Toolrooms that make press punches and small electrodes need a punch former: a spin and index fixture that stands on a surface grinder and holds a round-shanked blank under the wheel. The toolmaker centres the blank against a dial indicator and turns it by hand, at up to 120 turns a minute, to grind it round. He steps it round for flats, squares and hexagons, or rocks it between set limits for radii. Radii need the work set off the spindle's axis in two directions at right angles. Angles between the steps must lock too.

The fixture stands on a magnetic chuck, against the chuck's fence, in coolant and abrasive grit. Some users bolt it to a plate instead. Toolmakers lift it on and off alone, several times a day. The shop's wheel-dressing arm must screw to the front of the work holder.

| Need | Target or limit |
|---|---|
| Volume | 1,000 a year |
| Making cost | €450 at most |
| Spindle axis above chuck | 75 mm ± 0.1, to suit existing setting gauges |
| Round shanks | 4 to 25 mm diameter, 25 mm or longer |
| Offset from axis | 10 mm to each side crosswise; 10 mm one way at right angles to that |
| Index steps | 15°, within 30 arcseconds |
| Spun work | round within 0.01 mm |
| Grinding force | 100 N at the holder's front, up to 20 mm off axis |
| Accidental shove while indexed | 10 N m, no lasting damage |
| Plate bolts | two M10, 88 mm apart across the spindle |
| Dressing arm | two M6 screws, 20 mm apart |
| Overall length, without work | 250 mm at most |
| Mass | 10 kg at most |

The designer's answer:

**What the wheel and the hand do to it**

The grinding force is small: 100 N, and 2 N m about the spindle when it acts 20 mm off axis. Accuracy sets the sizes, not strength. At the index wheel's rim, about 39 mm out, 30 arcseconds is only 0.006 mm. The roughest load is the hand: 10 N m against an engaged index.

**Holding any shank, on centre or off it**

Collets would centre the work, but 4 to 25 mm in 1 mm steps takes 22 of them, and none can set work off axis. I choose a 90° V-block that slides on the spindle's head. A shank's axis lies 0.707 diameters above the V's apex, so centring the whole range takes 0.707 × 21 = 14.8 mm of travel. A 10 mm offset to one side needs at least 20 mm. I give it 25 mm, which leaves every shank at least 12.5 mm on one side of centre.

A second slide, a dovetail behind the head, moves 12.5 mm each way crosswise. A feed screw in the head would set it finely, but its knob would stand on the rim. At full travel the 92 mm head already reaches 58.5 mm from the axis, and the chuck is at 75. So a pinion shaft runs through the hollow spindle to a rack in the head, with its knob at the back, away from the wheel. One turn moves the slide 42.7 mm, which is coarse. The last hundredths are tapped in against the indicator, with the slide's lock screws snug. That saves a precision screw and nut, which the cost limit welcomes.

**A clamp that presses where the seat is**

The M8 lock screw sits 17.5 mm below the apex, clear of the V and of the dressing arm's threads. At the block's lowest setting the screw stands 39.5 mm below the spindle's axis, near the rim of the 46 mm radius head. A plain T-nut would press the block on there. Mine is a strap: its heel stands on the block 11 mm below the screw, and its wings pull on the head's lips 12 mm above it. The seat then gets 11/23 of the screw's force, 5.5 mm below the apex. At an estimated 6 kN that is 2.9 kN, and friction of 0.1 holds 290 N against the 100 N.

The shank is held by a ring with a screw and a brass pad. The ring's lugs run in grooves at two heights, because the shank's top moves 25 mm over the range and the screw only 20. The screw is headless and 35 mm long, just enough for a 4 mm shank.

The clamp is sized for 4,150 N, which a 4 mm shank needs. Each lug then takes 2,075 N, 18 mm from the middle. The ring is 14 mm thick, and beside the thread its crown has a section modulus of 160 mm³: 2,075 × 18 / 160 = 233 MPa, where tempered 42CrMo4 yields at about 750. At 11 mm thick it would see 400 MPa. Legs and lugs see less. The pad touches the shank over 8 mm, so 519 N/mm bends its 3 mm floor across the 5 mm tapping hole at 519 × 5 / 8 / (3² / 6) = 216 MPa. The brass yields at about 300, and a 2 mm floor would give way.

**A stiff spindle in little length**

A plain lapped spindle needs hand fitting and running clearance, and the clearance shows in the work. I use a matched pair of sealed angular contact bearings, 30 × 55 × 13 mm, back to back. The load acts 103.5 mm ahead of the front bearing's middle. With the bearings side by side, 13 mm between centres, the front one would carry 100 × 116.5 / 13 = 896 N. At 37 mm it carries 380 N and tilts less. The index wheel fills the gap, inside the upright and out of the grit.

The spindle is 42CrMo4 with a 16 mm bore. At the relief behind its shoulder, 10 N m on a 29.4 mm section gives about 4 MPa.

**Indexing without play**

A round pin in a hole needs clearance, and 0.01 mm at 39 mm is already 53 arcseconds. So a spring pushes a wedge onto both flanks of one of 24 notches. The flanks lean 14° a side, above the friction angle of about 8.5° for oily steel, so the wedge lets go. The plunger has 0.002 mm of play in a lapped bush, or 11 arcseconds before any tilt. Pulled and turned a quarter, its cross pin rests on the upright's bevelled corner and keeps the wedge 0.7 mm clear of the wheel.

For other angles a brass-tipped M8 screw bears on a plain band of the wheel. Two dogs in a groove behind the head meet a 10 mm stop pin and limit the rocking.

**Two plates under it**

One L-shaped billet for base and upright would lose 3.7 kg to chips. Two plates avoid that, and let the base be hardened O1 and the upright soft C45. The base is 16 mm thick and its edges stand proud of the upright, so they meet the fence. Its sole is ground last, true to a test bar in the spindle, so earlier errors don't add up in the 75 mm. Two 10.5 mm holes take the plate bolts. The mass limit leaves room for solid steel throughout.

**Making a thousand a year**

This volume suits batches on lathes and mills and pays for no dies. Base, upright, V-block, T-nut, crank, gib, rack and dogs are milled; they need round inside corners and faces to grip. Spindle, index wheel, head, dovetail plate, knobs and pins are turned first. Most wearing faces are hardened and the main locating faces ground, which asks for reliefs at shoulders and at the V's root. The clamp ring starts as tube. The small handling parts are free-cutting steel, for cost.

One fitted spacer replaces tight lengths on several pieces. It is ground to the depth measured from the cover's shoulder to the wheel's hub, and the bearing pair then has its own preload.

Bought: bearings, lock nut, key, screws, dowels, grooved pins and O-ring.

**Order of assembly**

1. Pins, guide bush and front bearing go into the upright, then the spindle from the front.
2. Key, warmed index wheel and rear cover follow from behind. Measure, grind the spacer, and add it with rear bearing, shield and lock nut. Fit the angle lock screw.
3. Fit the plunger set, dog nuts, dovetail plate and dogs.
4. Screw on the base and grind its sole and edges. Set the dovetail level with the plunger in a notch.
5. Lay in the gib, slide on the head with its rack, and set the gib's screws. Add pinion shaft, crank, grip and knob.
6. Fit stop pin, T-nut, V-block, clamp and nameplate.

**Check against the brief**

- Axis height: met, 75 mm, by the final grind of the sole.
- Shanks: met. The V and pad take 4 to 25 mm, and the pad ends 22 mm behind the block's front.
- Offsets: met, 12.5 mm each side crosswise and at least 12.5 mm one way on the V-block.
- 15° steps: met. Accuracy of 30 arcseconds: to be tested.
- Roundness of 0.01 mm: to be tested.
- Grinding force: V-block seat met by calculation. Shank clamp met by calculation for steel shanks, missed for thin copper ones. At 1.5 kN and friction of 0.1, pad and flanks would hold 0.1 × 1,500 × 2.41 = 362 N at the shank's surface, which resists 2 N m only from about 11 mm diameter up. A 4 mm shank needs 2 / (0.1 × 2.41 × 0.002) = 4,150 N from the screw. That takes about 0.2 × 4,150 × 0.006 = 5 N m, and its 3 mm socket stands about 8. The brass will wear sooner at that force. A trial must show whether a copper electrode's shank bears it undented; the model has no softer grip for one, and must gain one, such as a split sleeve, unless the trial clears it. The index holds by calculation even without friction: 52 N at the notch lifts the wedge with 13 N, and the spring pushes with 16 N. A 9 N spring would rely on friction; this one makes the knob harder to pull, up to 25 N. The angle lock should hold about 3 N m if its screw presses with 900 N (0.1 × 900 × 0.034). Both are to be tested, and so is the cross slide's lock when the force acts along it. The chuck's hold isn't shown: 100 N down, 60 mm ahead of the base, tips the fixture with 6 N m, more than its weight resists. The pull on the cut sole must be worked out.
- Shove of 10 N m: to be tested. The flanks see only about 12 MPa, but an oily wedge may jump out. Without friction, 260 N at the notch lifts it with 65 N against the spring's 16. If jumping marks the notches, the flanks must be steeper or the spring stronger.
- M10 bolts and dressing arm: met, holes 88 mm apart and M6 threads 20 mm apart.
- Coolant and grit: not shown. Bearing seals, a greased labyrinth, an O-ring and a drain guard the spindle, but the slides have no wipers. A wet grinding trial must come before release.
- Length: met, 224.5 mm from V-block to grip.
- Mass: met, 7.9 kg.
- Cost: not costed. The plates, the coarse feed, the fitted spacer and the free-cutting steel serve it. Pieces, bought parts and assembly are still to be priced.

Weak spots: the cross feed has 0.06 mm of backlash and no centre stop. At full cross travel the head would pass a whole base by 0.5 mm, and the dogs would pass it by 1 mm at any setting: traps for fingers and swarf. So the base is cut away under both, 68 mm wide between its bolt holes and back to the upright, which costs about a third of its sole and with it some magnetic hold. That leaves 16.5 mm down to the chuck, but only about 10 mm from the head to the cut's edges, about 4 mm from the dogs to its back edge and, when bolted down, about 3 mm from the dogs to M10 cap heads. A finger needs 25 mm, so the nameplate warns to keep fingers from under the head, clamp and dogs while the crank turns. A warning alone leaves these traps open: a guard must be drawn. The grip too passes the chuck by only 18.5 mm, too little for fingers closed round it, so the fixture must stand with its crank out past the edge of the chuck or plate. The clamp screw stands 40 mm above the shank, so with a 25 mm shank set 10 mm off both ways it passes the chuck by about 11 mm. A 40 mm screw with a 6 mm head would pass it by only about 0.1 mm. Such work is still better rocked. With both slides at their ends the 35 mm screw, too, passes by only 0.2 mm: thick shanks need a shorter one, not in the model yet. There is no guard beyond the grinder's own, and bright faces need oil against rust.

design.py (build123d, millimetres) builds the pieces and their assembly, and ends with product, the parts list, where each made piece names the folder of its shop programs. Its other words: bodies: what moves as one, the first standing still; joins: how the copies of a body hold; joints: a tree, each at 0 in the pose drawn; after: joints that move first; holds_by: the pair that keeps a setting, or hand, or load; stops: copies that meet at the end of a range; couples: gears, screws, belts and cables; springs: their two ends; order: each copy with the way it comes from, and how far; show: about six seconds of the product at work; comes_out: pulls right out; yearly: how many are made in a year; spec: the ratings, loads, sizes and flows of such a product; turn: leaves its place by turning. Part 1 of 2:

FILE: design.py
"""Punch former: a spin and index fixture for a surface grinder, with a cross slide in its head."""
from math import acos, asin, cos, degrees, pi, radians, sin, sqrt, tan

from build123d import *


CENTRE_H = 75
EDGE = 0.5  # usual chamfer
SEAT_PLAY, SLIDE_PLAY, BORE_PLAY = 0.02, 0.04, 0.1
PRESS_GRIP, PUSH_GRIP = 0.01, 0.003  # interference
GUIDE_PLAY, LAPPED_PLAY = 0.008, 0.002  # the V-block is ground to its head, the guide bush lapped to its plunger
CLEAR = {3: 3.4, 4: 4.5, 5: 5.5, 6: 6.6, 8: 9}  # by thread size
COUNTERBORE = {3: 6, 5: 9.5, 6: 11, 8: 15}
PITCH = {3: 0.5, 4: 0.7, 5: 0.8, 6: 1, 8: 1.25, 30: 1.5}
CORE = {3: 2.5, 4: 3.3, 5: 4.2, 6: 5, 8: 6.8}
KEY_AF = {3: 2.5, 4: 3, 5: 4, 6: 5, 8: 6}
HEAD_DIA = {3: 5.5, 4: 7, 5: 8.5, 6: 10, 8: 13}

# Base; its ground underside and edges go on the magnetic chuck and against its fence
BASE_L, BASE_W, BASE_T, BASE_EDGE = 78, 108, 16, 1
BASE_X = 2  # its middle, from the upright's front face
CUT_W, CUT_R = 68, 8  # room under the head and the dogs, between the bolt holes
BOLT_D, BOLT_AT = 10.5, [(-16, y) for y in (-44, 44)]  # for M10 bolts
FOOT_M, FOOT_SINK, FOOT_TAP = 8, 9, 16
FOOT_SCREWS = [(x, y) for x in (10, 30) for y in (-38, 38)]  # from the upright's front face
FOOT_DOWELS = [(20, y) for y in (-24, 24)]
DOWEL_D, DOWEL_L, DOWEL_HOLE = 6, 16, 9  # a round and a diamond pin, tight in the upright, free in the base and shut in between them

# Upright; its pieces and the spindle's are drawn with z along the spindle and y up
UPRIGHT_W, UPRIGHT_T, UPRIGHT_TOP, UPRIGHT_EDGE, BEVEL = 104, 40, 53, 0.8, 10.5
UPRIGHT_FOOT = BASE_T - CENTRE_H
BEVEL_R = (UPRIGHT_W / 2 + UPRIGHT_TOP - BEVEL) / sqrt(2)
CHAMBER_D, CHAMBER_FLOOR, BOSS_D, BOSS_END, SHOULDER_D, SEAT_D, SEAT_DEPTH = 81.5, 8, 64, 15, 48, 82, 7
RIB_ID, RIB_OD, RIB_H, RIB_GAP = 56, 63, 3, 0.3  # labyrinth: the rib runs in a greased groove of the spindle's flange
GUTTER_W, GUTTER_DEPTH = 6, 1.5  # leads coolant round the rib
DRAIN_D, DRAIN_Y, DRAIN_Z = 4, -54, 20  # from the bottom of the wheel's chamber out at the back
PLATE_L, PLATE_W, PLATE_T, PLATE_R = 63, 27, 0.8, 3  # nameplate
PLATE_X, PLATE_Z = 4.5, 21
TACK_D, TACK_L, TACK_HOLE, TACK_AT = 2, 5, 2.3, [(x, y) for x in (-28, 28) for y in (-10, 10)]

# Spindle, on a matched pair of sealed bearings 7006, back to back
BEARING_ID, BEARING_OD, BEARING_W, BALL_D, BALLS = 30, 55, 13, 7.25, 15
JOURNAL_D, HOUSING_D = BEARING_ID + PUSH_GRIP, BEARING_OD - PUSH_GRIP  # fits js4 and JS5
DRUM_D, FLANGE_GAP, RIM_T, GROOVE_W = 92, 0.5, 7, 6.5
RIM_Z = -FLANGE_GAP - RIM_T
FLANGE_Z = RIM_Z - GROOVE_W
TRACK_ID, TRACK_OD, TRACK_DEPTH = 70, 84, 3  # room for the dog nuts
SPIGOT_D, SPIGOT_L, ABUTMENT_D, SPINDLE_BORE = 24, 3, 38, 16
RELIEF_W, RELIEF_DEPTH, UNDERCUT_D = 3, 0.3, 27.6
# The dovetail plate is screwed on from the front, and set level with the plunger in a notch
FLANGE_M, FLANGE_L, FLANGE_HEAD, FLANGE_SINK, FLANGE_TAP = 6, 10, 4, 4.3, 8
FLANGE_CIRCLE, FLANGE_ANGLES = 44, (30, 150, 210, 330)
HUB_L, HUB_D, SHIELD_T, SHIELD_STEP, SHIELD_D = 21, 42, 4, 1, 54.5
SPACER_T = 3  # ground to the depth from the cover's shoulder to the hub, measured on each fixture, which gives the pair its preload
HUB_Z = BEARING_W
SPACER_Z = HUB_Z + HUB_L
REAR_BEARING_Z = SPACER_Z + SPACER_T
SHIELD_Z = REAR_BEARING_Z + BEARING_W
NUT_Z = SHIELD_Z + SHIELD_T
NUT_D, NUT_T, NUT_FACE = 45, 12, 40  # lock nut M30 x 1.5
UNDERCUT_Z, THREAD_END = NUT_Z - 2.5, NUT_Z + NUT_T + 1
TAIL_D, TAIL_END, FLAT_DEPTH, FLAT_W = 26, 77, 1, 7
KEY_W, KEY_H, KEY_L, KEY_SINK, KEY_RISE = 8, 7, 20, 4, 3.3  # DIN 6885
KEY_Z = HUB_Z + HUB_L / 2
COVER_D, COVER_T, COVER_SPIGOT, COVER_BOSS = 98, 4, 6, 66
COVER_M, COVER_CIRCLE, COVER_TAP = 4, 90, 8
COVER_FIT = SEAT_D + PUSH_GRIP  # no play, so that the bearings stay in line
COVER_JACKS = [(side * COVER_CIRCLE / 2, 0) for side in (-1, 1)]  # tapped, to lift it off

# Index wheel and plunger
NOTCHES, WHEEL_D, WHEEL_RIM, WHEEL_CUP, CUP_DEPTH = 24, 80, 9, 66, 5
WHEEL_FRONT, WHEEL_BORE = -2, JOURNAL_D - PRESS_GRIP  # from the hub's face; it goes on warm
BRAKE_D, BRAKE_END, BRAKE_Z = 68, 18, 26  # the wheel's plain band, on which the angle lock screw bears
BRAKE_M, BRAKE_L, BRAKE_TIP, BRAKE_TIP_L, BRAKE_TIP_OUT = 8, 16, 3.8, 3.6, 1.9
NOTCH_ROOT, NOTCH_R, WEDGE_R, WEDGE_TIP, WEDGE_L, WEDGE_ANGLE = 35.5, 1.6, 37.5, 4, 4, 14
PLUNGER_ANGLE, PLUNGER_Z, STROKE = 135, 15, 4
PLUNGER_D, PLUNGER_L, STEM_D, STEM_M, STEM_THREAD = 10, 12.5, 6, 5, 5
VENT_DEPTH = 0.2  # a flat that lets air past the plunger
BUSH_R, BUSH_L = 41, 12  # the guide bush is bonded into the upright, and no screw bears on it
SLEEVE_D, SPRING_BORE, STEM_BORE = 13, 8.8, 6.2  # bores
SLEEVE_R = WEDGE_R + PLUNGER_L + STROKE
SLEEVE_L = BEVEL_R - SLEEVE_R
SPRING_D, SPRING_WIRE, SPRING_L = 8.4, 0.8, 10  # 4 working coils, 16.7 long when free: 16 N as fitted, 25 N at full stroke
SEAT_L = SPRING_L - STROKE
SEAL_CORD, SEAL_GROOVE, SEAL_W, SEAL_Z = 1, 7.7, 1.5, 7.5  # an O-ring wipes the stem
CROSS_PIN_D, CROSS_PIN_L, CROSS_PIN_SINK, SLOT_W, SLOT_DEPTH = 3, 16, 1.7, 3.2, 3.7
CROSS_PIN_Z = BEVEL_R - CROSS_PIN_SINK - WEDGE_R
SLEEVE_M, SLEEVE_SCREW_R, SLEEVE_SCREW_L, SLEEVE_DIMPLE, SLEEVE_DIMPLE_DEPTH = 5, 59, 8, 2.8, 1  # its cone point places the sleeve
COLLAR_D, COLLAR_L, COLLAR_GAP = 11, 9, 0.4
COLLAR_Z = BEVEL_R + COLLAR_GAP - WEDGE_R
BUTTON_D, BUTTON_T, BUTTON_TAP = 16, 9, 6.3

# Stop pin and dogs; a gauge block of STOP_R x sine between them sets an odd angle
STOP_R, STOP_ANGLE, STOP_D, STOP_OUT, STOP_TRAVEL = 56.5, 46.5, 10, 18, 16
STOP_AT = STOP_R * cos(radians(STOP_ANGLE)), STOP_R * sin(radians(STOP_ANGLE))
STOP_L = STOP_OUT + UPRIGHT_T
STOP_M, STOP_SCREW_Z, NECK_D = 6, 28, 8
NECK_END = STOP_OUT + STOP_SCREW_Z + STOP_M / 2
NECK_START = NECK_END - STOP_M - STOP_TRAVEL
DOG_W, DOG_TOP, DOG_FLANK = 13, 58, 20  # each flank lies half the pin behind a radius at this angle
DOG_APEX = STOP_D / 2 / sin(radians(DOG_FLANK))
DOG_SPAN = 2 * (DOG_FLANK - degrees(asin(STOP_D / 2 / DOG_TOP)))
DOG_TONGUE_W, DOG_TONGUE_R = 6.3, 40
DOG_GAP, DOG_GAP_TOP, DOG_GAP_R = 12.2, 46.5, 2.5  # the tongue straddles the nut
DOG_ANGLES = (155, 245)  # from the top
DOG_M, DOG_SINK = 5, 5.5
DOG_NUT_W, DOG_NUT_L, DOG_NUT_FOOT = 12, 12, 35.5

# Cross slide
DOVE_PLATE_T, DOVE_DEPTH, DOVE_W, DOVE_ANGLE, DOVE_GAP, LIP_EDGE = 16.5, 8.5, 41, 76, 0.2, 0.8
DOVE_Z = FLANGE_Z - DOVE_PLATE_T
DOVE_RISE = 1 / tan(radians(DOVE_ANGLE))
CROSS_TRAVEL = 12.5  # each way
GIB_L, GIB_T, GIB_TOP, GIB_R, GIB_PLAY = 52, 8, 26, 3.5, 0.2
GIB_M, GIB_SETS, GIB_LOCKS = 5, (-12, 12), (-20.5, 20.5)  # the inner screws take up play, the outer ones lock
GIB_SCREWS = sorted(GIB_SETS + GIB_LOCKS)
GIB_SCREW_L, CONE_POINT, DIMPLE_D, DIMPLE_DEPTH, DIMPLE_HOLE = 12, 1.25, 3.6, 1.4, 1.5  # the screws' cone points sit in dimples and carry the gib
MODULE, TEETH, BACKLASH, PRESSURE_ANGLE = 0.8, 17, 0.06, 20
PITCH_R = MODULE * TEETH / 2
RACK_L, RACK_T, RACK_H, RACK_GAPS, RACK_M, RACK_SINK, RACK_TAP = 40, 7, 10, 15, 3, 3.2, 6
RACK_SCREWS = [(x, -5.5) for x in (-15.5, -7.5, 7.5, 15.5)]  # from its pitch line
POCKET_L, POCKET_TOP, POCKET_DEPTH, POCKET_R = 52, 9, 7.5, 5
PILOT_D, PILOT_L, PILOT_SLOT, PINION_W, PINION_NECK, PINION_NECK_L = 6, 3, 6.4, 6.5, 11, 14
PINION_Z = DOVE_Z + 1.5
STUB_D, STUB_HOLE = 12, 12.5

HEAD_L, STEP_DEPTH, LIP_T, T_SLOT_T, THROAT_W = 28, 4, 7, 6, 32
HEAD_Z = DOVE_Z - HEAD_L
HEAD_END = HEAD_L + DOVE_DEPTH - DOVE_GAP
FACE_M, FACE_TAP, FACE_HOLES = 6, 12, [(x, y) for x in (-28.5, 28.5) for y in (-20, 20)]  # thread and depth
MOUTH = 0.8  # chamfer of tapped holes in sight
BLOCK_W, BLOCK_H, BLOCK_L, BLOCK_EDGE, V_DEPTH, V_RELIEF = 40, 45, 42.5, 0.8, 14, 2
BLOCK_Y, BLOCK_Z = -7, HEAD_Z + STEP_DEPTH - BLOCK_L  # the V's apex, and the front face
RAIL_W, RAIL_DEPTH, RAIL_L, RAILS = 6, 4, 37, (1.5, -11)
LOCK_M, LOCK_Y, LOCK_SINK = 8, -17.5, 19.5  # screw and depth
ARM_M, ARM_TAP, ARM_HOLES = 6, 12, [(x, -5) for x in (-10, 10)]  # for a dressing arm
# The T-nut works as a strap: its heel stands on the block below the screw, and its wings draw on the lips above it,
# so the block is pressed on near the middle of its seat at every setting
T_NUT_W, T_NUT_T, TONGUE_W, WING_L, WING_R, HEEL_L, HEEL_H = 39, 5.5, 31.6, 9, 3, 3, 0.5
T_NUT_TOP, T_NUT_FOOT = 16.5, -12.5  # from the screw
DROP, RISE, TIP_SLOT_W, TIP_SLOT_DEPTH = 15, 10, 8.6, 5  # travel of the lock screw's tip
FLOOR_Z = STEP_DEPTH + LIP_T + T_SLOT_T
TIP_SLOT_Y = BLOCK_Y + LOCK_Y + (RISE - DROP) / 2

# Ring clamp
RING_OD, RING_Y = 68, 13
RING_ID, RING_CROWN, RING_T, RING_Z, RING_EDGE, ARCH_EDGE = 41.5, 11.5, 14, 17, 1.5, 0.8
LUG_GAP, LUG_H, LUG_R = 33, 5.6, 1.5
ARCH_Y = (RING_OD - RING_ID) / 2 - RING_CROWN
RING_BACK = RAIL_L - RAIL_W / 2 - RING_Z - RING_T / 2  # to the grooves' ends
LUG_TOP = RAILS[1] + RAIL_W / 2 - RING_Y
CLAMP_M, CLAMP_L, CLAMP_LIFT = 6, 35, 20
PAD_D, PAD_L, PAD_EDGE = 10, 11, 1
PAD_TAP, PAD_GRIP = 6.5, 6
PAD_Y = PAD_D / 2 - PAD_EDGE

# Crank and feed knob
CRANK_R, CRANK_SET, CRANK_Z, CRANK_T = 50, 15, 67.5, 12
CRANK_HUB, CRANK_END, CRANK_M = 38, 20, 5
GRIP_D, GRIP_L = 13, 48
GRIP_M, GRIP_THREAD, GRIP_NECK, GRIP_NECK_L, GRIP_AF, GRIP_FLAT = 8, 11, 6.2, 2.5, 11, 6
KNOB_D, KNOB_T, KNOB_NECK, KNOB_L, KNOB_EDGE = 35, 11, 22, 23, 0.8
KNOB_Z = CRANK_Z + CRANK_T + BORE_PLAY
KNOB_BORE_L, KNOB_M, KNOB_SCREW_Z = 16, 5, 5
STUB_END = KNOB_Z + KNOB_BORE_L - 1

UP = (Align.CENTER, Align.CENTER, Align.MIN)
KEY_PLANE = Plane((0, BEARING_ID / 2 - KEY_SINK, KEY_Z), x_dir=(0, 0, 1), z_dir=(0, 1, 0))
PLUNGER_PLANE = Plane((0, 0, PLUNGER_Z), x_dir=(0, 0, 1), z_dir=Vector(1, 0, 0).rotate(Axis.Z, PLUNGER_ANGLE))


def polar(r, angle):
    return r * cos(radians(angle)), r * sin(radians(angle))


def flange_holes(turn=0):
    return [polar(FLANGE_CIRCLE / 2, a + turn) for a in FLANGE_ANGLES]


def cover_holes():
    return [polar(COVER_CIRCLE / 2, a) for a in range(45, 360, 90)]


def dovetail():
    """Section across the cross slide, (y, z) from its shoulders."""
    neck, foot = DOVE_W / 2, DOVE_W / 2 + DOVE_DEPTH * DOVE_RISE
    return [(-neck, 0), (neck, 0), (foot, DOVE_DEPTH), (-foot, DOVE_DEPTH)]


def wedge_half(r):
    return WEDGE_TIP / 2 + (r - WEDGE_R) * tan(radians(WEDGE_ANGLE))


def notch():
    with BuildSketch() as gap:
        Polygon(*[(r, side * wedge_half(r)) for r, side in ((NOTCH_ROOT, -1), (WHEEL_D / 2, -1), (WHEEL_D / 2, 1), (NOTCH_ROOT, 1))], align=None)
        fillet(gap.vertices().group_by(Axis.X)[0], NOTCH_R)
    return gap.sketch


def turned(points):
    """Half section of a turned piece from (diameter, z) or (diameter, z, chamfer) corners."""
    with BuildSketch(Plane.XZ) as section:
        Polygon(*[(d / 2, z) for d, z, *_ in points], align=None)
        for d, z, *edge in points:
            if edge:
                chamfer(section.vertices().sort_by_distance((d / 2, z))[0], edge[0])
    return section.sketch


def drilled(d, depth, mouth=0):
    """A blind hole down -z with the drill's point and a chamfered mouth."""
    top = [(d + 2 * mouth, 0), (d, -mouth)] if mouth else [(d, 0)]
    return revolve(turned([(0, 0), *top, (d, -depth), (0, -depth - 0.18 * d)]), Axis.Z)


def dimple(d, depth):
    """Seat of a cone point, down -z."""
    return drilled(DIMPLE_HOLE, depth, (d - DIMPLE_HOLE) / 2)


def tapped(m, depth, mouth=0):
    """A blind thread down -z, over its deeper core hole."""
    return drilled(CORE[m], depth + 2 * PITCH[m]) + revolve(turned([(0, 0), *([(m + 2 * mouth, 0), (m, -mouth)] if mouth else [(m, 0)]), (m, -depth), (0, -depth)]), Axis.Z)


def make_base():
    with BuildPart() as base:
        Box(BASE_L, BASE_W, BASE_T, align=UP)
        with BuildSketch():
            with Locations((-BASE_L / 2, 0)):
                RectangleRounded(BASE_L - 2 * (BASE_X + BASE_EDGE), CUT_W, CUT_R)
        extrude(amount=BASE_T, mode=Mode.SUBTRACT)
        chamfer([e for e in base.edges().filter_by(Axis.Z) if abs(e.center().X) > BASE_L / 2 - 1], BASE_EDGE)
        chamfer(base.edges().group_by(Axis.Z)[-1], BASE_EDGE)
        with Locations(Pos(0, 0, BASE_T)), Locations(*BOLT_AT):
            CounterSinkHole(BOLT_D / 2, BOLT_D / 2 + EDGE, counter_sink_angle=90)
        with Locations(Pos(-BASE_X, 0) * Rot(180, 0, 0)), Locations(*FOOT_SCREWS):
            CounterBoreHole(CLEAR[FOOT_M] / 2, COUNTERBORE[FOOT_M] / 2, FOOT_SINK)
        with Locations(Pos(-BASE_X, 0, BASE_T)), Locations(*FOOT_DOWELS):
            Hole((DOWEL_D + SEAT_PLAY) / 2, DOWEL_HOLE)
    return base.part


def upright_outline():
    half = UPRIGHT_W / 2
    return Polygon((-half, UPRIGHT_FOOT), (half, UPRIGHT_FOOT), (half, UPRIGHT_TOP), (BEVEL - half, UPRIGHT_TOP), (-half, UPRIGHT_TOP - BEVEL), align=None)


def make_upright():
    cover_thread, foot_thread = tapped(COVER_M, COVER_TAP), tapped(FOOT_M, FOOT_TAP)
    dowel_hole, tack_hole = drilled(DOWEL_D - PRESS_GRIP, DOWEL_HOLE), drilled(TACK_D, TACK_L + 1)
    room = turned([(0, 0), (HOUSING_D, 0), (HOUSING_D, BEARING_W), (SHOULDER_D, BEARING_W), (SHOULDER_D, BOSS_END),
                   (BOSS_D, BOSS_END), (BOSS_D, CHAMBER_FLOOR), (CHAMBER_D, CHAMBER_FLOOR), (CHAMBER_D, UPRIGHT_T - SEAT_DEPTH),
                   (SEAT_D, UPRIGHT_T - SEAT_DEPTH), (SEAT_D, UPRIGHT_T), (0, UPRIGHT_T)])
    rib = turned([(RIB_ID, 0), (RIB_ID, -RIB_H), (RIB_OD, -RIB_H), (RIB_OD, 0)])
    gutter = turned([(RIB_OD, 0), (RIB_OD + 2 * GUTTER_W, 0), (RIB_OD + 2 * GUTTER_W, GUTTER_DEPTH), (RIB_OD, GUTTER_DEPTH)])
    drain = drilled(DRAIN_D, UPRIGHT_T - DRAIN_Z)
    with BuildPart() as upright:
        with BuildSketch():
            upright_outline()
        extrude(amount=UPRIGHT_T)
        chamfer([e for e in upright.edges().filter_by(Plane.XY) if e.center().Y > UPRIGHT_FOOT + 1], UPRIGHT_EDGE)
        revolve(rib.faces(), Axis.Z)
        revolve(room.faces() + gutter.faces(), Axis.Z, mode=Mode.SUBTRACT)
        with Locations(Pos(0, DRAIN_Y, UPRIGHT_T), Pos(0, UPRIGHT_FOOT, DRAIN_Z) * Rot(90, 0, 0)):
            add(drain, mode=Mode.SUBTRACT)
        with Locations(Pos(UPRIGHT_W / 2, 0, BRAKE_Z) * Rot(0, 90, 0)):
            CounterSinkHole(BRAKE_M / 2, BRAKE_M / 2 + EDGE, (UPRIGHT_W - BRAKE_D) / 2, 90)
        with Locations(Pos(*STOP_AT) * Rot(180, 0, 0)):
            CounterSinkHole((STOP_D + SEAT_PLAY) / 2, STOP_D / 2 + MOUTH, counter_sink_angle=90)
        with Locations(Pos(UPRIGHT_W / 2, STOP_AT[1], STOP_SCREW_Z) * Rot(0, 90, 0)):
            Hole(STOP_M / 2, UPRIGHT_W / 2 - STOP_AT[0])
        with Locations(PLUNGER_PLANE.offset(BEVEL_R)):
            Hole(SLEEVE_D / 2, BEVEL_R - WEDGE_R)
            Box(PLUNGER_Z, SLOT_W, 2 * SLOT_DEPTH, align=(Align.MAX, Align.CENTER, Align.CENTER), mode=Mode.SUBTRACT)
        with Locations(Pos(*polar(SLEEVE_SCREW_R, PLUNGER_ANGLE)) * Rot(180, 0, 0)):
            CounterSinkHole(SLEEVE_M / 2, SLEEVE_M / 2 + EDGE, PLUNGER_Z, 90)
        with Locations(Pos(0, 0, UPRIGHT_T)), Locations(*cover_holes()):
            add(cover_thread, mode=Mode.SUBTRACT)
        with Locations(*[Pos(x, UPRIGHT_FOOT, z) * Rot(90, 0, 0) for z, x in FOOT_SCREWS]):
            add(foot_thread, mode=Mode.SUBTRACT)
        with Locations(*[Pos(x, UPRIGHT_FOOT, z) * Rot(90, 0, 0) for z, x in FOOT_DOWELS]):
            add(dowel_hole, mode=Mode.SUBTRACT)
        with Locations(Pos(PLATE_X, UPRIGHT_TOP, PLATE_Z) * Rot(-90, 0, 0)), Locations(*TACK_AT):
            add(tack_hole, mode=Mode.SUBTRACT)
    return upright.part


def make_nameplate():
    with BuildPart() as plate:  # its print, with the warning to keep fingers clear, isn't drawn
        with BuildSketch():
            RectangleRounded(PLATE_L, PLATE_W, PLATE_R)
            with Locations(*TACK_AT):
                Circle(TACK_HOLE / 2, mode=Mode.SUBTRACT)
        extrude(amount=PLATE_T)
    return plate.part


def make_cover():
    seat, end = REAR_BEARING_Z - UPRIGHT_T, NUT_Z - UPRIGHT_T
    section = turned([(SHOULDER_D, -COVER_SPIGOT), (COVER_FIT, -COVER_SPIGOT, EDGE), (COVER_FIT, 0), (COVER_D, 0), (COVER_D, COVER_T, EDGE),
                      (COVER_BOSS, COVER_T), (COVER_BOSS, end, 2 * EDGE), (HOUSING_D, end, EDGE), (HOUSING_D, seat), (SHOULDER_D, seat)])
    with BuildPart() as cover:
        revolve(section.faces(), Axis.Z)
        with Locations(*cover_holes()):
            Hole(CLEAR[COVER_M] / 2)
        with Locations(*COVER_JACKS):
            Hole(COVER_M / 2)
    return cover.part


def make_spindle():
    nose, relief = FLANGE_Z - SPIGOT_L, BEARING_ID - 2 * RELIEF_DEPTH
    section = turned([(SPINDLE_BORE, nose), (SPIGOT_D - SEAT_PLAY, nose, EDGE), (SPIGOT_D - SEAT_PLAY, FLANGE_Z), (TRACK_ID, FLANGE_Z), (TRACK_ID, RIM_Z + TRACK_DEPTH),
                      (TRACK_OD, RIM_Z + TRACK_DEPTH), (TRACK_OD, RIM_Z), (DRUM_D, RIM_Z, EDGE), (DRUM_D, -FLANGE_GAP, EDGE), (ABUTMENT_D, -FLANGE_GAP),
                      (ABUTMENT_D, 0), (relief, 0), (relief, RELIEF_W), (JOURNAL_D, RELIEF_W), (JOURNAL_D, UNDERCUT_Z), (UNDERCUT_D, UNDERCUT_Z),
                      (UNDERCUT_D, UNDERCUT_Z + RELIEF_W), (BEARING_ID, UNDERCUT_Z + RELIEF_W), (BEARING_ID, THREAD_END, 1),
                      (TAIL_D - SLIDE_PLAY, THREAD_END), (TAIL_D - SLIDE_PLAY, TAIL_END, EDGE), (SPINDLE_BORE, TAIL_END)])
    flange_thread = tapped(FLANGE_M, FLANGE_TAP)
    with BuildPart() as spindle:
        revolve(section.faces(), Axis.Z)
        with BuildSketch():  # groove of the labyrinth
            Circle(RIB_OD / 2 + RIB_GAP)
            Circle(RIB_ID / 2 - RIB_GAP, mode=Mode.SUBTRACT)
        extrude(amount=-RIB_H - FLANGE_GAP, mode=Mode.SUBTRACT)
        with Locations(*[Pos(x, y, FLANGE_Z) * Rot(180, 0, 0) for x, y in flange_holes(-CRANK_SET)]):
            add(flange_thread, mode=Mode.SUBTRACT)
        with BuildSketch(KEY_PLANE):
            SlotOverall(KEY_L, KEY_W)
        extrude(amount=KEY_H, mode=Mode.SUBTRACT)
        with Locations((0, TAIL_D / 2, (CRANK_Z + TAIL_END) / 2)):  # flat for the crank's set screw
            Box(TAIL_D, 2 * FLAT_DEPTH, FLAT_W, mode=Mode.SUBTRACT)
    return spindle.part


def make_spacer():
    with BuildPart() as spacer:
        Cylinder(ABUTMENT_D / 2, SPACER_T, align=UP)
        Hole((BEARING_ID + BORE_PLAY) / 2)
    return spacer.part


def make_shield():
    section = turned([(BEARING_ID + BORE_PLAY, 0), (ABUTMENT_D, 0), (ABUTMENT_D, SHIELD_STEP), (SHIELD_D, SHIELD_STEP), (SHIELD_D, SHIELD_T), (BEARING_ID + BORE_PLAY, SHIELD_T)])
    with BuildPart() as shield:
        revolve(section.faces(), Axis.Z)
    return shield.part


def make_index_wheel():
    floor, back, gap = WHEEL_FRONT + CUP_DEPTH, WHEEL_FRONT + WHEEL_RIM, notch()
    section = turned([(WHEEL_BORE, 0, EDGE), (HUB_D, 0), (HUB_D, floor), (WHEEL_CUP, floor), (WHEEL_CUP, WHEEL_FRONT), (WHEEL_D, WHEEL_FRONT), (WHEEL_D, back),
                      (BRAKE_D, back), (BRAKE_D, BRAKE_END, EDGE), (HUB_D, BRAKE_END), (HUB_D, HUB_L, EDGE), (WHEEL_BORE, HUB_L)])
    with BuildPart() as wheel:
        revolve(section.faces(), Axis.Z)
        with BuildSketch():
            with PolarLocations(0, NOTCHES):
                add(gap)
            Rectangle(BEARING_ID / 2 + KEY_RISE, KEY_W, align=(Align.MIN, Align.CENTER))
        extrude(amount=HUB_L, both=True, mode=Mode.SUBTRACT)
    return wheel.part


def make_dovetail_plate():
    back, mouth = DOVE_PLATE_T, DOVE_W / 2 + LIP_EDGE
    section = turned([(SPIGOT_D, 0), (DRUM_D, 0), (DRUM_D, back, EDGE), (TRACK_OD, back), (TRACK_OD, back - TRACK_DEPTH), (TRACK_ID, back - TRACK_DEPTH), (TRACK_ID, back), (SPIGOT_D, back)])
    with BuildPart() as plate:
        revolve(section.faces(), Axis.Z)
        with BuildSketch(Plane.YZ):
            with Locations((0, 0), (DOVE_GAP, 0)):  # the upper flank stands clear: the gib bears there
                Polygon(*dovetail(), align=None)
                Polygon((-mouth, 0), (mouth, 0), (mouth - 2, 2), (2 - mouth, 2), align=None)
        extrude(amount=DRUM_D / 2, both=True, mode=Mode.SUBTRACT)
        with BuildSketch():
            RectangleRounded(GIB_L + 2 * GIB_PLAY, 2 * (GIB_TOP + GIB_PLAY), GIB_R)
            split(bisect_by=Plane.ZX)
        extrude(amount=DOVE_DEPTH, mode=Mode.SUBTRACT)
        with Locations(*[Pos(x, GIB_TOP, DOVE_DEPTH / 2) * Rot(-90, 0, 0) for x in GIB_SCREWS]):
            Cylinder(GIB_M / 2, DRUM_D / 2, align=UP, mode=Mode.SUBTRACT)
        with Locations(Pos(0, 0, DOVE_DEPTH) * Rot(180, 0, 0)), Locations(*flange_holes()):
            CounterBoreHole(CLEAR[FLANGE_M] / 2, COUNTERBORE[FLANGE_M] / 2, FLANGE_SINK)
    return plate.part


def make_gib():
    seat = dimple(DIMPLE_D, DIMPLE_DEPTH)
    with BuildPart() as gib:
        with BuildSketch(Plane.XY.offset((DOVE_DEPTH - GIB_T) / 2)):
            RectangleRounded(GIB_L, 2 * GIB_TOP, GIB_R)
            split(bisect_by=Plane.ZX)
        extrude(amount=GIB_T)
        with BuildSketch(Plane.YZ):
            Polygon(*dovetail(), align=None)
        extrude(amount=GIB_L, both=True, mode=Mode.SUBTRACT)
        with Locations(*[Pos(x, GIB_TOP, DOVE_DEPTH / 2) * Rot(-90, 0, 0) for x in GIB_SCREWS]):
            add(seat, mode=Mode.SUBTRACT)
    return gib.part


def make_head():
    face_thread, rack_thread = tapped(FACE_M, FACE_TAP, MOUTH), tapped(RACK_M, RACK_TAP)
    floor = HEAD_END - POCKET_DEPTH
    with BuildPart() as head:
        Cylinder(DRUM_D / 2, HEAD_END, align=UP)
        chamfer(head.edges().sort_by(Axis.Z)[0], EDGE)
        with BuildSketch(Plane.YZ):
            with Locations((0, HEAD_L)):
                Rectangle(DRUM_D, DOVE_DEPTH, align=(Align.CENTER, Align.MIN))
                Polygon(*dovetail(), align=None, mode=Mode.SUBTRACT)
        extrude(amount=DRUM_D / 2, both=True, mode=Mode.SUBTRACT)
        Box(BLOCK_W, DRUM_D, STEP_DEPTH, align=UP, mode=Mode.SUBTRACT)
        Box(THROAT_W, DRUM_D, STEP_DEPTH + LIP_T, align=UP, mode=Mode.SUBTRACT)
        with Locations((0, 0, STEP_DEPTH + LIP_T)):
            Box(BLOCK_W, DRUM_D, T_SLOT_T, align=UP, mode=Mode.SUBTRACT)
        with BuildSketch(Plane.XY.offset(FLOOR_Z)):  # its ends stop the V-block
            with Locations((0, TIP_SLOT_Y)):
                SlotOverall(DROP + RISE + LOCK_M, TIP_SLOT_W, rotation=90)
        extrude(amount=TIP_SLOT_DEPTH, mode=Mode.SUBTRACT)
        with BuildSketch(Plane.XY.offset(floor)):  # pocket for rack and pinion
            with Locations((0, POCKET_TOP)):
                RectangleRounded(POCKET_L, POCKET_TOP + PITCH_R + RACK_H, POCKET_R, align=(Align.CENTER, Align.MAX))
        extrude(amount=POCKET_DEPTH, mode=Mode.SUBTRACT)
        with BuildSketch(Plane.XY.offset(floor)):  # its ends stop the pinion's pilot
            SlotOverall(2 * CROSS_TRAVEL + PILOT_D, PILOT_SLOT)
        extrude(amount=-PILOT_L, mode=Mode.SUBTRACT)
        with Locations(Pos(0, -PITCH_R, floor)), Locations(*RACK_SCREWS):
            add(rack_thread, mode=Mode.SUBTRACT)
        with Locations(Rot(180, 0, 0)), Locations(*FACE_HOLES):
            add(face_thread, mode=Mode.SUBTRACT)
    return head.part


def make_rack():
    gap = [(side * (pi * MODULE / 4 + y * tan(radians(PRESSURE_ANGLE))), y) for side, y in ((-1, -1.25 * MODULE), (1, -1.25 * MODULE), (1, MODULE), (-1, MODULE))]
    with BuildPart() as rack:
        with BuildSketch():
            with Locations((0, MODULE)):
                Rectangle(RACK_L, RACK_H + MODULE, align=(Align.CENTER, Align.MAX))
            with GridLocations(pi * MODULE, 0, RACK_GAPS, 1):
                Polygon(*gap, align=None, mode=Mode.SUBTRACT)
        extrude(amount=RACK_T)
        with Locations(Pos(0, 0, RACK_T)), Locations(*RACK_SCREWS):
            CounterBoreHole(CLEAR[RACK_M] / 2, COUNTERBORE[RACK_M] / 2, RACK_SINK)
    return rack.part


def pinion_tooth():
    base, tip = PITCH_R * cos(radians(PRESSURE_ANGLE)), PITCH_R + MODULE
    involute = lambda r: tan(acos(base / r)) - acos(base / r)
    flank = [polar(r, degrees((pi * MODULE / 2 - BACKLASH) / (2 * PITCH_R) + involute(PITCH_R) - involute(r))) for r in (base, PITCH_R, tip)]
    with BuildSketch() as tooth:
        with BuildLine():
            Line((0, 0), flank[0])
            ThreePointArc(*flank)
            Line(flank[2], (flank[2][0], 0))
            mirror(about=Plane.XZ)
        make_face()
    return tooth.sketch


def make_pinion_shaft():
    shoulder, end, journal, stub = TAIL_END - BORE_PLAY - PINION_Z, STUB_END - PINION_Z, SPINDLE_BORE - SLIDE_PLAY, STUB_D - SLIDE_PLAY
    root, neck_end, tooth = 2 * PITCH_R - 2.5 * MODULE, PINION_W + PINION_NECK_L, pinion_tooth()
    section = turned([(0, -PILOT_L), (PILOT_D, -PILOT_L, EDGE), (PILOT_D, 0), (root, 0), (root, PINION_W), (PINION_NECK, PINION_W), (PINION_NECK, neck_end),
                      (journal, neck_end), (journal, shoulder, EDGE), (stub, shoulder), (stub, end, EDGE), (0, end)])
    with BuildPart() as shaft:
        revolve(section.faces(), Axis.Z)
        with BuildSketch():
            with PolarLocations(0, TEETH, -90):
                add(tooth)
        extrude(amount=PINION_W)
        with Locations((0, STUB_D / 2, KNOB_Z + KNOB_SCREW_Z - PINION_Z)):  # flat for the knob's set screw
            Box(STUB_D, 2 * FLAT_DEPTH, FLAT_W, mode=Mode.SUBTRACT)
    return shaft.part


def make_feed_knob():
    rim = KNOB_L - KNOB_T
    section = turned([(STUB_D, 0), (KNOB_NECK, 0, EDGE), (KNOB_NECK, rim), (KNOB_D, rim, KNOB_EDGE), (KNOB_D, KNOB_L, KNOB_EDGE), (0, KNOB_L), (0, KNOB_BORE_L), (STUB_D, KNOB_BORE_L)])
    with BuildPart() as knob:  # the rim's diamond knurl is rolled on the lathe and drawn plain
        revolve(section.faces(), Axis.Z)
        with Locations(Pos(0, 0, KNOB_SCREW_Z) * Rot(-90, 0, 0)):
            Cylinder(KNOB_M / 2, KNOB_NECK, align=UP, mode=Mode.SUBTRACT)
    return knob.part


def crank_outline():
    slope = degrees(acos((CRANK_HUB - CRANK_END) / 2 / CRANK_R)) - 90
    hub, end = polar(CRANK_HUB / 2, slope), polar(CRANK_END / 2, slope)
    with BuildSketch() as outline:
        with BuildLine():
            ThreePointArc(hub, (0, CRANK_HUB / 2), (-hub[0], hub[1]))
            ThreePointArc((-end[0], end[1] - CRANK_R), (0, -CRANK_R - CRANK_END / 2), (end[0], end[1] - CRANK_R))
            for side in (-1, 1):
                Line((side * hub[0], hub[1]), (side * end[0], end[1] - CRANK_R))
        make_face()
    return outline.sketch


def make_crank():
    outline = crank_outline()
    with BuildPart() as crank:
        extrude(outline, CRANK_T)
        chamfer(crank.edges().filter_by(Plane.XY), EDGE)
        with Locations(Rot(180, 0, 0)):  # its floor keeps the pinion shaft in
            CounterBoreHole(STUB_HOLE / 2, TAIL_D / 2, TAIL_END - CRANK_Z)
        with Locations((0, -CRANK_R)):
            Hole(GRIP_M / 2)
        with Locations(Pos(0, 0, (TAIL_END - CRANK_Z) / 2) * Rot(-90, 0, 0)):
            Cylinder(CRANK_M / 2, CRANK_HUB, align=UP, mode=Mode.SUBTRACT)
    return crank.part


def make_grip():
    section = turned([(0, -GRIP_THREAD), (GRIP_M, -GRIP_THREAD, 1), (GRIP_M, -GRIP_NECK_L), (GRIP_NECK, -GRIP_NECK_L), (GRIP_NECK, 0),
                      (GRIP_D, 0), (GRIP_D, GRIP_L, 1), (0, GRIP_L)])
    with BuildPart() as grip:
        revolve(section.faces(), Axis.Z)
        with GridLocations(0, GRIP_AF + GRIP_D, 1, 2):  # spanner flats
            Box(GRIP_D, GRIP_D, GRIP_FLAT, align=UP, mode=Mode.SUBTRACT)
    return grip.part


def make_v_block():
    arm_thread = tapped(ARM_M, ARM_TAP, MOUTH)
    with BuildPart() as rail:  # a groove for the ring, with its chamfer
        with BuildSketch():
            SlotOverall(2 * RAIL_L, RAIL_W)
        extrude(amount=RAIL_DEPTH)
        with BuildSketch():
            SlotOverall(2 * (RAIL_L + EDGE), RAIL_W + 2 * EDGE)
        extrude(amount=EDGE, taper=45)
    with BuildPart() as block:
        with Locations((0, V_DEPTH - BLOCK_H / 2)):
            Box(BLOCK_W - GUIDE_PLAY, BLOCK_H, BLOCK_L, align=UP)
        chamfer(block.edges().filter_by(Axis.Z), EDGE)
        chamfer(block.edges().group_by(Axis.Z)[0], BLOCK_EDGE)
        chamfer(block.edges().group_by(Axis.Z)[-1], EDGE)
        with BuildSketch():
            Polygon((0, 0), (V_DEPTH, V_DEPTH), (-V_DEPTH, V_DEPTH), align=None)
            Rectangle(V_RELIEF, V_RELIEF)  # run-out for the grinding wheel
        extrude(amount=BLOCK_L, mode=Mode.SUBTRACT)
        with BuildSketch():  # chamfer of the V's front edges
            Polygon((0, -BLOCK_EDGE * sqrt(2)), *[(side * BLOCK_W / 2, BLOCK_W / 2 - BLOCK_EDGE * sqrt(2)) for side in (1, -1)], align=None)
        extrude(amount=BLOCK_EDGE, taper=45, mode=Mode.SUBTRACT)
        with Locations(*[Pos(side * BLOCK_W / 2, y) * Rot(0, -90 * side, 0) for side in (-1, 1) for y in RAILS]):
            add(rail.part, mode=Mode.SUBTRACT)
        with Locations(Pos(0, LOCK_Y) * Rot(0, 180, 0)):
            CounterBoreHole(CLEAR[LOCK_M] / 2, COUNTERBORE[LOCK_M] / 2, LOCK_SINK)
            CounterSinkHole(CLEAR[LOCK_M] / 2, COUNTERBORE[LOCK_M] / 2 + EDGE, counter_sink_angle=90)
        with Locations(Rot(0, 180, 0)), Locations(*ARM_HOLES):
            add(arm_thread, mode=Mode.SUBTRACT)
    return block.part


def t_nut_outline():
    with BuildSketch() as outline:
        with Locations((0, T_NUT_TOP)):
            Rectangle(TONGUE_W, T_NUT_TOP - T_NUT_FOOT, align=(Align.CENTER, Align.MAX))
            Rectangle(T_NUT_W, WING_L, align=(Align.CENTER, Align.MAX))
    return outline.sketch


def make_t_nut():
    outline = t_nut_outline()
    with BuildPart() as nut:
        with BuildSketch() as plan:
            add(outline)
            fillet(plan.vertices().group_by(Axis.Y)[1].sort_by(Axis.X)[1:3], WING_R)
        extrude(amount=T_NUT_T)
        with Locations((0, T_NUT_FOOT)):
            Box(TONGUE_W, T_NUT_TOP - T_NUT_FOOT, LIP_T - HEEL_H, align=(Align.CENTER, Align.MIN, Align.MAX))
            Box(TONGUE_W, HEEL_L, LIP_T, align=(Align.CENTER, Align.MIN, Align.MAX))
        Hole(LOCK_M / 2)
    return nut.part


def make_clamp_ring():
    with BuildPart() as ring:
        Cylinder(RING_OD / 2, RING_T)
        chamfer(ring.edges().filter_by(GeomType.CIRCLE), RING_EDGE)
        with Locations((0, ARCH_Y)):
            Hole(RING_ID / 2)
        chamfer(ring.edges().filter_by(GeomType.CIRCLE).group_by(SortBy.RADIUS)[0], ARCH_EDGE)
        with BuildSketch() as opening:
            with Locations((0, LUG_TOP)):
                Rectangle(RING_ID, ARCH_Y - LUG_TOP, align=(Align.CENTER, Align.MIN))
            fillet(opening.vertices().group_by(Axis.Y)[0], LUG_R)
            Rectangle(LUG_GAP, RING_OD, align=(Align.CENTER, Align.MAX))
            with Locations((0, LUG_TOP - LUG_H)):
                Rectangle(RING_OD, RING_OD, align=(Align.CENTER, Align.MAX))
        extrude(amount=RING_T, both=True, mode=Mode.SUBTRACT)
        with Locations(Rot(-90, 0, 0)):
            Cylinder(CLAMP_M / 2, RING_OD, align=UP, mode=Mode.SUBTRACT)
    return ring.part


def make_pad():
    with BuildPart() as pad:
        Cylinder(PAD_D / 2, PAD_L, align=UP)
        chamfer(pad.edges().sort_by(Axis.Z)[0], PAD_EDGE)
        chamfer(pad.edges().sort_by(Axis.Z)[-1], EDGE)
        with Locations((0, 0, PAD_L)):
            Hole(CLAMP_M / 2, PAD_TAP)
            Hole(CORE[CLAMP_M] / 2, PAD_TAP + 1.5 * PITCH[CLAMP_M])
    return pad.part


def make_plunger():
    body, end = PLUNGER_D - LAPPED_PLAY, COLLAR_Z + COLLAR_L + STEM_THREAD
    section = turned([(0, 0), (body, 0, EDGE), (body, PLUNGER_L), (STEM_D, PLUNGER_L), (STEM_D, COLLAR_Z), (STEM_M, COLLAR_Z), (STEM_M, end, EDGE), (0, end)])
    with BuildPart() as plunger:
        revolve(section.faces(), Axis.Z)
        with BuildSketch(Plane.YZ):
            Polygon((WEDGE_TIP / 2, 0), (PLUNGER_D, 0), (PLUNGER_D, WEDGE_L), (wedge_half(WEDGE_R + WEDGE_L), WEDGE_L), align=None)
            mirror(about=Plane.YZ)
        extrude(amount=PLUNGER_D, both=True, mode=Mode.SUBTRACT)
        with Locations((PLUNGER_D / 2, 0)):
            Box(2 * VENT_DEPTH, PLUNGER_D, PLUNGER_L, align=UP, mode=Mode.SUBTRACT)
        with Locations(Pos(0, 0, CROSS_PIN_Z) * Rot(0, 90, 0)):
            Hole(CROSS_PIN_D / 2)
    return plunger.part


def make_guide_bush():
    with BuildPart() as bush:
        Cylinder((SLEEVE_D - SEAT_PLAY) / 2, BUSH_L, align=UP)
        chamfer(bush.edges().sort_by(Axis.Z)[0], EDGE)
        Hole(PLUNGER_D / 2)
        chamfer(bush.edges().group_by(Axis.Z)[-1].sort_by(SortBy.RADIUS)[0], EDGE)
    return bush.part


def make_sleeve():
    d, seat = SLEEVE_D - SLIDE_PLAY, dimple(SLEEVE_DIMPLE, SLEEVE_DIMPLE_DEPTH)
    section = turned([(SPRING_BORE, 0), (d, 0, EDGE), (d, SLEEVE_L), (STEM_BORE, SLEEVE_L), (STEM_BORE, SEAT_L), (SPRING_BORE, SEAT_L)])
    with BuildPart() as sleeve:
        revolve(section.faces(), Axis.Z)
        with Locations((0, 0, SEAL_Z)):
            Cylinder(SEAL_GROOVE / 2, SEAL_W, mode=Mode.SUBTRACT)
        with Locations((0, 0, SLEEVE_L)):
            Box(SLEEVE_D, SLOT_W, 2 * SLOT_DEPTH, mode=Mode.SUBTRACT)
        with Locations(Pos(-d / 2, 0, SLEEVE_SCREW_R - SLEEVE_R) * Rot(0, -90, 0)):
            add(seat, mode=Mode.SUBTRACT)
    return sleeve.part


def make_spring():
    with BuildPart() as spring:  # the room of the coil as fitted
        Cylinder(SPRING_D / 2, SPRING_L, align=UP)
        Hole(SPRING_D / 2 - SPRING_WIRE)
    return spring.part


def make_collar():
    with BuildPart() as collar:
        Cylinder(COLLAR_D / 2, COLLAR_L, align=UP)
        chamfer(collar.edges().sort_by(Axis.Z)[0], EDGE)
        Hole((STEM_M + BORE_PLAY) / 2)
    return collar.part


def make_plunger_knob():
    with BuildPart() as knob:  # the rim's diamond knurl is rolled on the lathe and drawn plain
        Cylinder(BUTTON_D / 2, BUTTON_T, align=UP)
        chamfer(knob.edges().filter_by(GeomType.CIRCLE), EDGE)
        Hole(STEM_M / 2, BUTTON_TAP)
        Hole(CORE[STEM_M] / 2, BUTTON_TAP + 1.5 * PITCH[STEM_M])
    return knob.part


def make_stop_pin():
    d = STOP_D - SEAT_PLAY
    section = turned([(0, 0), (d, 0, MOUTH), (d, NECK_START), (NECK_D, NECK_START), (NECK_D, NECK_END), (d, NECK_END), (d, STOP_L, MOUTH), (0, STOP_L)])
    with BuildPart() as pin:
        revolve(section.faces(), Axis.Z)
    return pin.part


def dog_outline(seat):
    with BuildSketch() as outline:
        Circle(DOG_TOP)
        with Locations((0, DOG_APEX)):
            Polygon((0, 0), polar(DOG_TOP, 90 - DOG_FLANK), polar(DOG_TOP, 90 + DOG_FLANK), align=None, mode=Mode.INTERSECT)
        Circle(seat, mode=Mode.SUBTRACT)
        RectangleRounded(DOG_GAP, 2 * DOG_GAP_TOP, DOG_GAP_R, mode=Mode.SUBTRACT)
    return outline.sketch


def make_dog():
    body, tongue = dog_outline(DRUM_D / 2), dog_outline(DOG_TONGUE_R)
    with BuildPart() as dog:
        extrude(body, DOG_W / 2, both=True)
        extrude(tongue, DOG_TONGUE_W / 2, both=True)
        with Locations(Pos(0, DOG_TOP) * Rot(-90, 0, 0)):
            CounterBoreHole(CLEAR[DOG_M] / 2, COUNTERBORE[DOG_M] / 2, DOG_SINK)
    return dog.part


def dog_nut_outline():
    with BuildSketch() as outline:
        Circle(TRACK_OD / 2)
        with Locations((0, DOG_NUT_FOOT)):
            Rectangle(DOG_NUT_L, TRACK_OD, align=(Align.CENTER, Align.MIN), mode=Mode.INTERSECT)
    return outline.sketch


def make_dog_nut():
    outline = dog_nut_outline()
    with BuildPart() as nut:
        extrude(outline, DOG_NUT_W / 2, both=True)
        with Locations(Rot(-90, 0, 0)):
            Hole(DOG_M / 2, TRACK_OD)
    return nut.part


# Bought parts

def make_cap_screw(m, length, low_head=None):
    height, key = (low_head, KEY_AF[m] - 1) if low_head else (m, KEY_AF[m])
    section = turned([(0, -length), (m, -length, 0.1 * m), (m, 0), (HEAD_DIA[m], 0), (HEAD_DIA[m], height, 0.1 * m), (0, height)])
    with BuildPart() as screw:
        revolve(section.faces(), Axis.Z)
        with BuildSketch(Plane.XY.offset(height)):
            RegularPolygon(key / 2, 6, major_radius=False)
        extrude(amount=-0.55 * height, mode=Mode.SUBTRACT)
    return screw.part


def make_set_screw(m, length, tip=None):
    with BuildPart() as screw:
        Cylinder(m / 2, length, align=(Align.CENTER, Align.CENTER, Align.MAX))
        chamfer(screw.edges().sort_by(Axis.Z)[0], (m - tip) / 2 if tip else 0.12 * m)
        with BuildSketch():
            RegularPolygon(m / 4, 6, major_radius=False)
        extrude(amount=-min(0.4 * length, m), mode=Mode.SUBTRACT)
    return screw.part


def make_dowel(d, length):
    with BuildPart() as pin:
        Cylinder(d / 2, length, align=UP)
        chamfer(pin.edges().filter_by(GeomType.CIRCLE), 0.1 * d)
    return pin.part


def make_diamond_pin():
    dowel = make_dowel(DOWEL_D, DOWEL_L)
    with BuildPart() as pin:
        add(dowel)
        with BuildSketch():
            Circle(DOWEL_D)
            Polygon((4, 0), (0, 2.5), (-4, 0), (0, -2.5), align=None, mode=Mode.SUBTRACT)
        extrude(amount=DOWEL_L / 2, mode=Mode.SUBTRACT)
    return pin.part


def make_brass_tip():
    with BuildPart() as tip:
        Cylinder(BRAKE_TIP / 2, BRAKE_TIP_L, align=UP)
        chamfer(tip.edges().sort_by(Axis.Z)[0], 0.3)
    return tip.part


def make_angle_lock_screw():
    blank = Pos(0, 0, BRAKE_L) * make_set_screw(BRAKE_M, BRAKE_L - BRAKE_TIP_OUT)
    with BuildPart() as screw:
        add(blank)
        Cylinder(BRAKE_TIP / 2, BRAKE_TIP_L, align=UP, mode=Mode.SUBTRACT)
    return screw.part


def make_o_ring():
    with BuildPart() as ring:
        Torus((STEM_D + SEAL_CORD) / 2, SEAL_CORD / 2)
    return ring.part


def make_drive_pin():
    with BuildPart() as pin:
        with BuildSketch(Plane.XZ):
            with BuildLine():
                TangentArc((0, 1.2), (1.75, 0), tangent=(1, 0))
                Polyline((1.75, 0), (TACK_D / 2, 0), (TACK_D / 2, -TACK_L), (0, -TACK_L), (0, 1.2))
            make_face()
        revolve(axis=Axis.Z)
    return pin.part


def make_key():
    with BuildPart() as key:
        with BuildSketch():
            SlotOverall(KEY_L, KEY_W)
        extrude(amount=KEY_H)
        chamfer(key.edges().filter_by(Plane.XY), 0.3)
    return key.part


def make_outer_ring():
    mean = (BEARING_ID + BEARING_OD) / 2
    back, front = mean + 0.4 * BALL_D, mean + 0.94 * BALL_D
    section = turned([(back, 0), (BEARING_OD, 0, 1), (BEARING_OD, BEARING_W, 1), (front, BEARING_W), (front, BEARING_W / 2), (back, BEARING_W / 2)])
    with BuildPart() as ring:
        revolve(section.faces(), Axis.Z)
        with Locations((0, 0, BEARING_W / 2)):
            Torus(mean / 2, 0.52 * BALL_D, mode=Mode.SUBTRACT)
        with BuildSketch(Plane.XY.offset(1), Plane.XY.offset(BEARING_W - 1)):  # its two seals
            Circle(BEARING_OD / 2 - 1)
            Circle(mean / 2 - 0.28 * BALL_D, mode=Mode.SUBTRACT)
        extrude(amount=0.5, both=True)
    return ring.part


def make_inner_ring():
    mean = (BEARING_ID + BEARING_OD) / 2
    section = turned([(BEARING_ID, 0, 1), (mean - 0.6 * BALL_D, 0), (mean - 0.6 * BALL_D, BEARING_W), (BEARING_ID, BEARING_W, 1)])
    with BuildPart() as ring:
        revolve(section.faces(), Axis.Z)
        with Locations((0, 0, BEARING_W / 2)), PolarLocations(mean / 2, BALLS):  # the balls go with this ring and have no cage
            Sphere(BALL_D / 2)
    return ring.part


def make_lock_nut():
    with BuildPart() as nut:
        Cylinder(NUT_D / 2, NUT_T, align=UP)
        chamfer(nut.edges().sort_by(Axis.Z)[0], (NUT_D - NUT_FACE) / 2)
        Hole(BEARING_ID / 2)
        with PolarLocations(NUT_D / 2, 3, 60):  # spanner slots
            Box(4, 5, NUT_T, align=UP, mode=Mode.SUBTRACT)
        with Locations((0, 0, 7)), PolarLocations(NUT_D / 2, 3):  # sockets of its locking screws
            Cylinder(1.5, 4, rotation=(0, 90, 0), mode=Mode.SUBTRACT)
    return nut.part


AXIS = Plane((0, 0, CENTRE_H), x_dir=(0, 1, 0), z_dir=(1, 0, 0)).location
UPWARD, FORWARD = Rot(-90, 0, 0), Rot(0, 180, 0)


def on_axis(z, turn=0):
    return AXIS * Pos(0, 0, z) * Rot(0, 0, turn)


def on_plunger(r):
    return AXIS * PLUNGER_PLANE.offset(r).location


def point(place):
    return list(place.position)

BLOCK = on_axis(BLOCK_Z) * Pos(0, BLOCK_Y)
CLAMP = BLOCK * Pos(0, PAD_Y, RING_Z) * UPWARD
NAMEPLATE = AXIS * Pos(PLATE_X, UPRIGHT_TOP, PLATE_Z) * UPWARD
RACK = on_axis(HEAD_Z + HEAD_END - POCKET_DEPTH) * Pos(0, -PITCH_R)
BRAKE = on_axis(BRAKE_Z) * Pos(BRAKE_D / 2, 0) * Rot(0, 90, 0)
GIB_TOPS = on_axis(DOVE_Z + DOVE_DEPTH / 2) * Pos(0, GIB_TOP - (DIMPLE_D - CONE_POINT) / 2 + GIB_SCREW_L) * UPWARD
SLEEVE_SCREW_Z = PLUNGER_Z - (SLEEVE_D - SLIDE_PLAY - SLEEVE_DIMPLE + CONE_POINT) / 2 - SLEEVE_SCREW_L
DOGS = [on_axis(RIM_Z - GROOVE_W / 2, a) for a in DOG_ANGLES]

if __name__ == "__main__":
    outer_ring, inner_ring, drive_pin = make_outer_ring(), make_inner_ring(), make_drive_pin()
    foot_screw, cover_screw, flange_screw = make_cap_screw(FOOT_M, 20), make_cap_screw(COVER_M, 10), make_cap_screw(FLANGE_M, FLANGE_L, FLANGE_HEAD)
    rack_screw, dog_screw, gib_screw = make_cap_screw(RACK_M, 8), make_cap_screw(DOG_M, 16), make_set_screw(GIB_M, GIB_SCREW_L, CONE_POINT)
    dog, dog_nut = make_dog(), make_dog_nut()
    bearings = [on_axis(BEARING_W) * FORWARD, on_axis(REAR_BEARING_Z)]
    assembly = Compound(children=[
        Pos(BASE_X, 0, 0) * make_base(),  # Base-1
        AXIS * make_upright(),  # Upright-1
        *[Pos(x, y, FOOT_SINK) * FORWARD * foot_screw for x, y in FOOT_SCREWS],  # Foot screw
        Pos(*FOOT_DOWELS[0], BASE_T - DOWEL_L / 2) * make_dowel(DOWEL_D, DOWEL_L),  # Dowel-1
        Pos(*FOOT_DOWELS[1], BASE_T - DOWEL_L / 2) * make_diamond_pin(),  # Diamond pin-1
        NAMEPLATE * make_nameplate(),  # Nameplate-1
        *[NAMEPLATE * Pos(x, y, PLATE_T) * drive_pin for x, y in TACK_AT],  # Drive pin
        on_axis(UPRIGHT_T) * make_cover(),  # Rear cover-1
        *[on_axis(UPRIGHT_T + COVER_T) * Pos(x, y) * cover_screw for x, y in cover_holes()],  # Cover screw
        *[place * outer_ring for place in bearings],  # Bearing outer ring
        *[place * inner_ring for place in bearings],  # Bearing inner ring
        on_axis(0, CRANK_SET) * make_spindle(),  # Spindle-1
        on_axis(SPACER_Z) * make_spacer(),  # Spacer-1
        on_axis(0, CRANK_SET) * KEY_PLANE.location * make_key(),  # Key-1
        on_axis(HUB_Z, CRANK_SET + 90) * make_index_wheel(),  # Index wheel-1
        on_axis(SHIELD_Z) * make_shield(),  # Shield-1
        on_axis(NUT_Z) * make_lock_nut(),  # Lock nut-1
        BRAKE * make_angle_lock_screw(),  # Angle lock screw-1
        BRAKE * make_brass_tip(),  # Angle lock tip-1
        on_axis(DOVE_Z) * make_dovetail_plate(),  # Dovetail plate-1
        *[on_axis(DOVE_Z + DOVE_DEPTH + FLANGE_SINK) * Pos(x, y) * FORWARD * flange_screw for x, y in flange_holes()],  # Flange screw
        on_axis(DOVE_Z) * make_gib(),  # Gib-1
        *[GIB_TOPS * Pos(x, 0) * gib_screw for x in GIB_SETS],  # Gib screw
        *[GIB_TOPS * Pos(x, 0) * gib_screw for x in GIB_LOCKS],  # Slide lock screw
        on_axis(HEAD_Z) * make_head(),  # Head-1
        RACK * make_rack(),  # Rack-1
        *[RACK * Pos(x, y, RACK_T - RACK_SINK) * rack_screw for x, y in RACK_SCREWS],  # Rack screw
        on_axis(PINION_Z) * make_pinion_shaft(),  # Pinion shaft-1
        on_axis(KNOB_Z) * make_feed_knob(),  # Feed knob-1
        on_axis(KNOB_Z + KNOB_SCREW_Z) * Pos(0, STUB_D / 2 - FLAT_DEPTH + 6) * UPWARD * make_set_screw(KNOB_M, 6),  # Knob screw-1
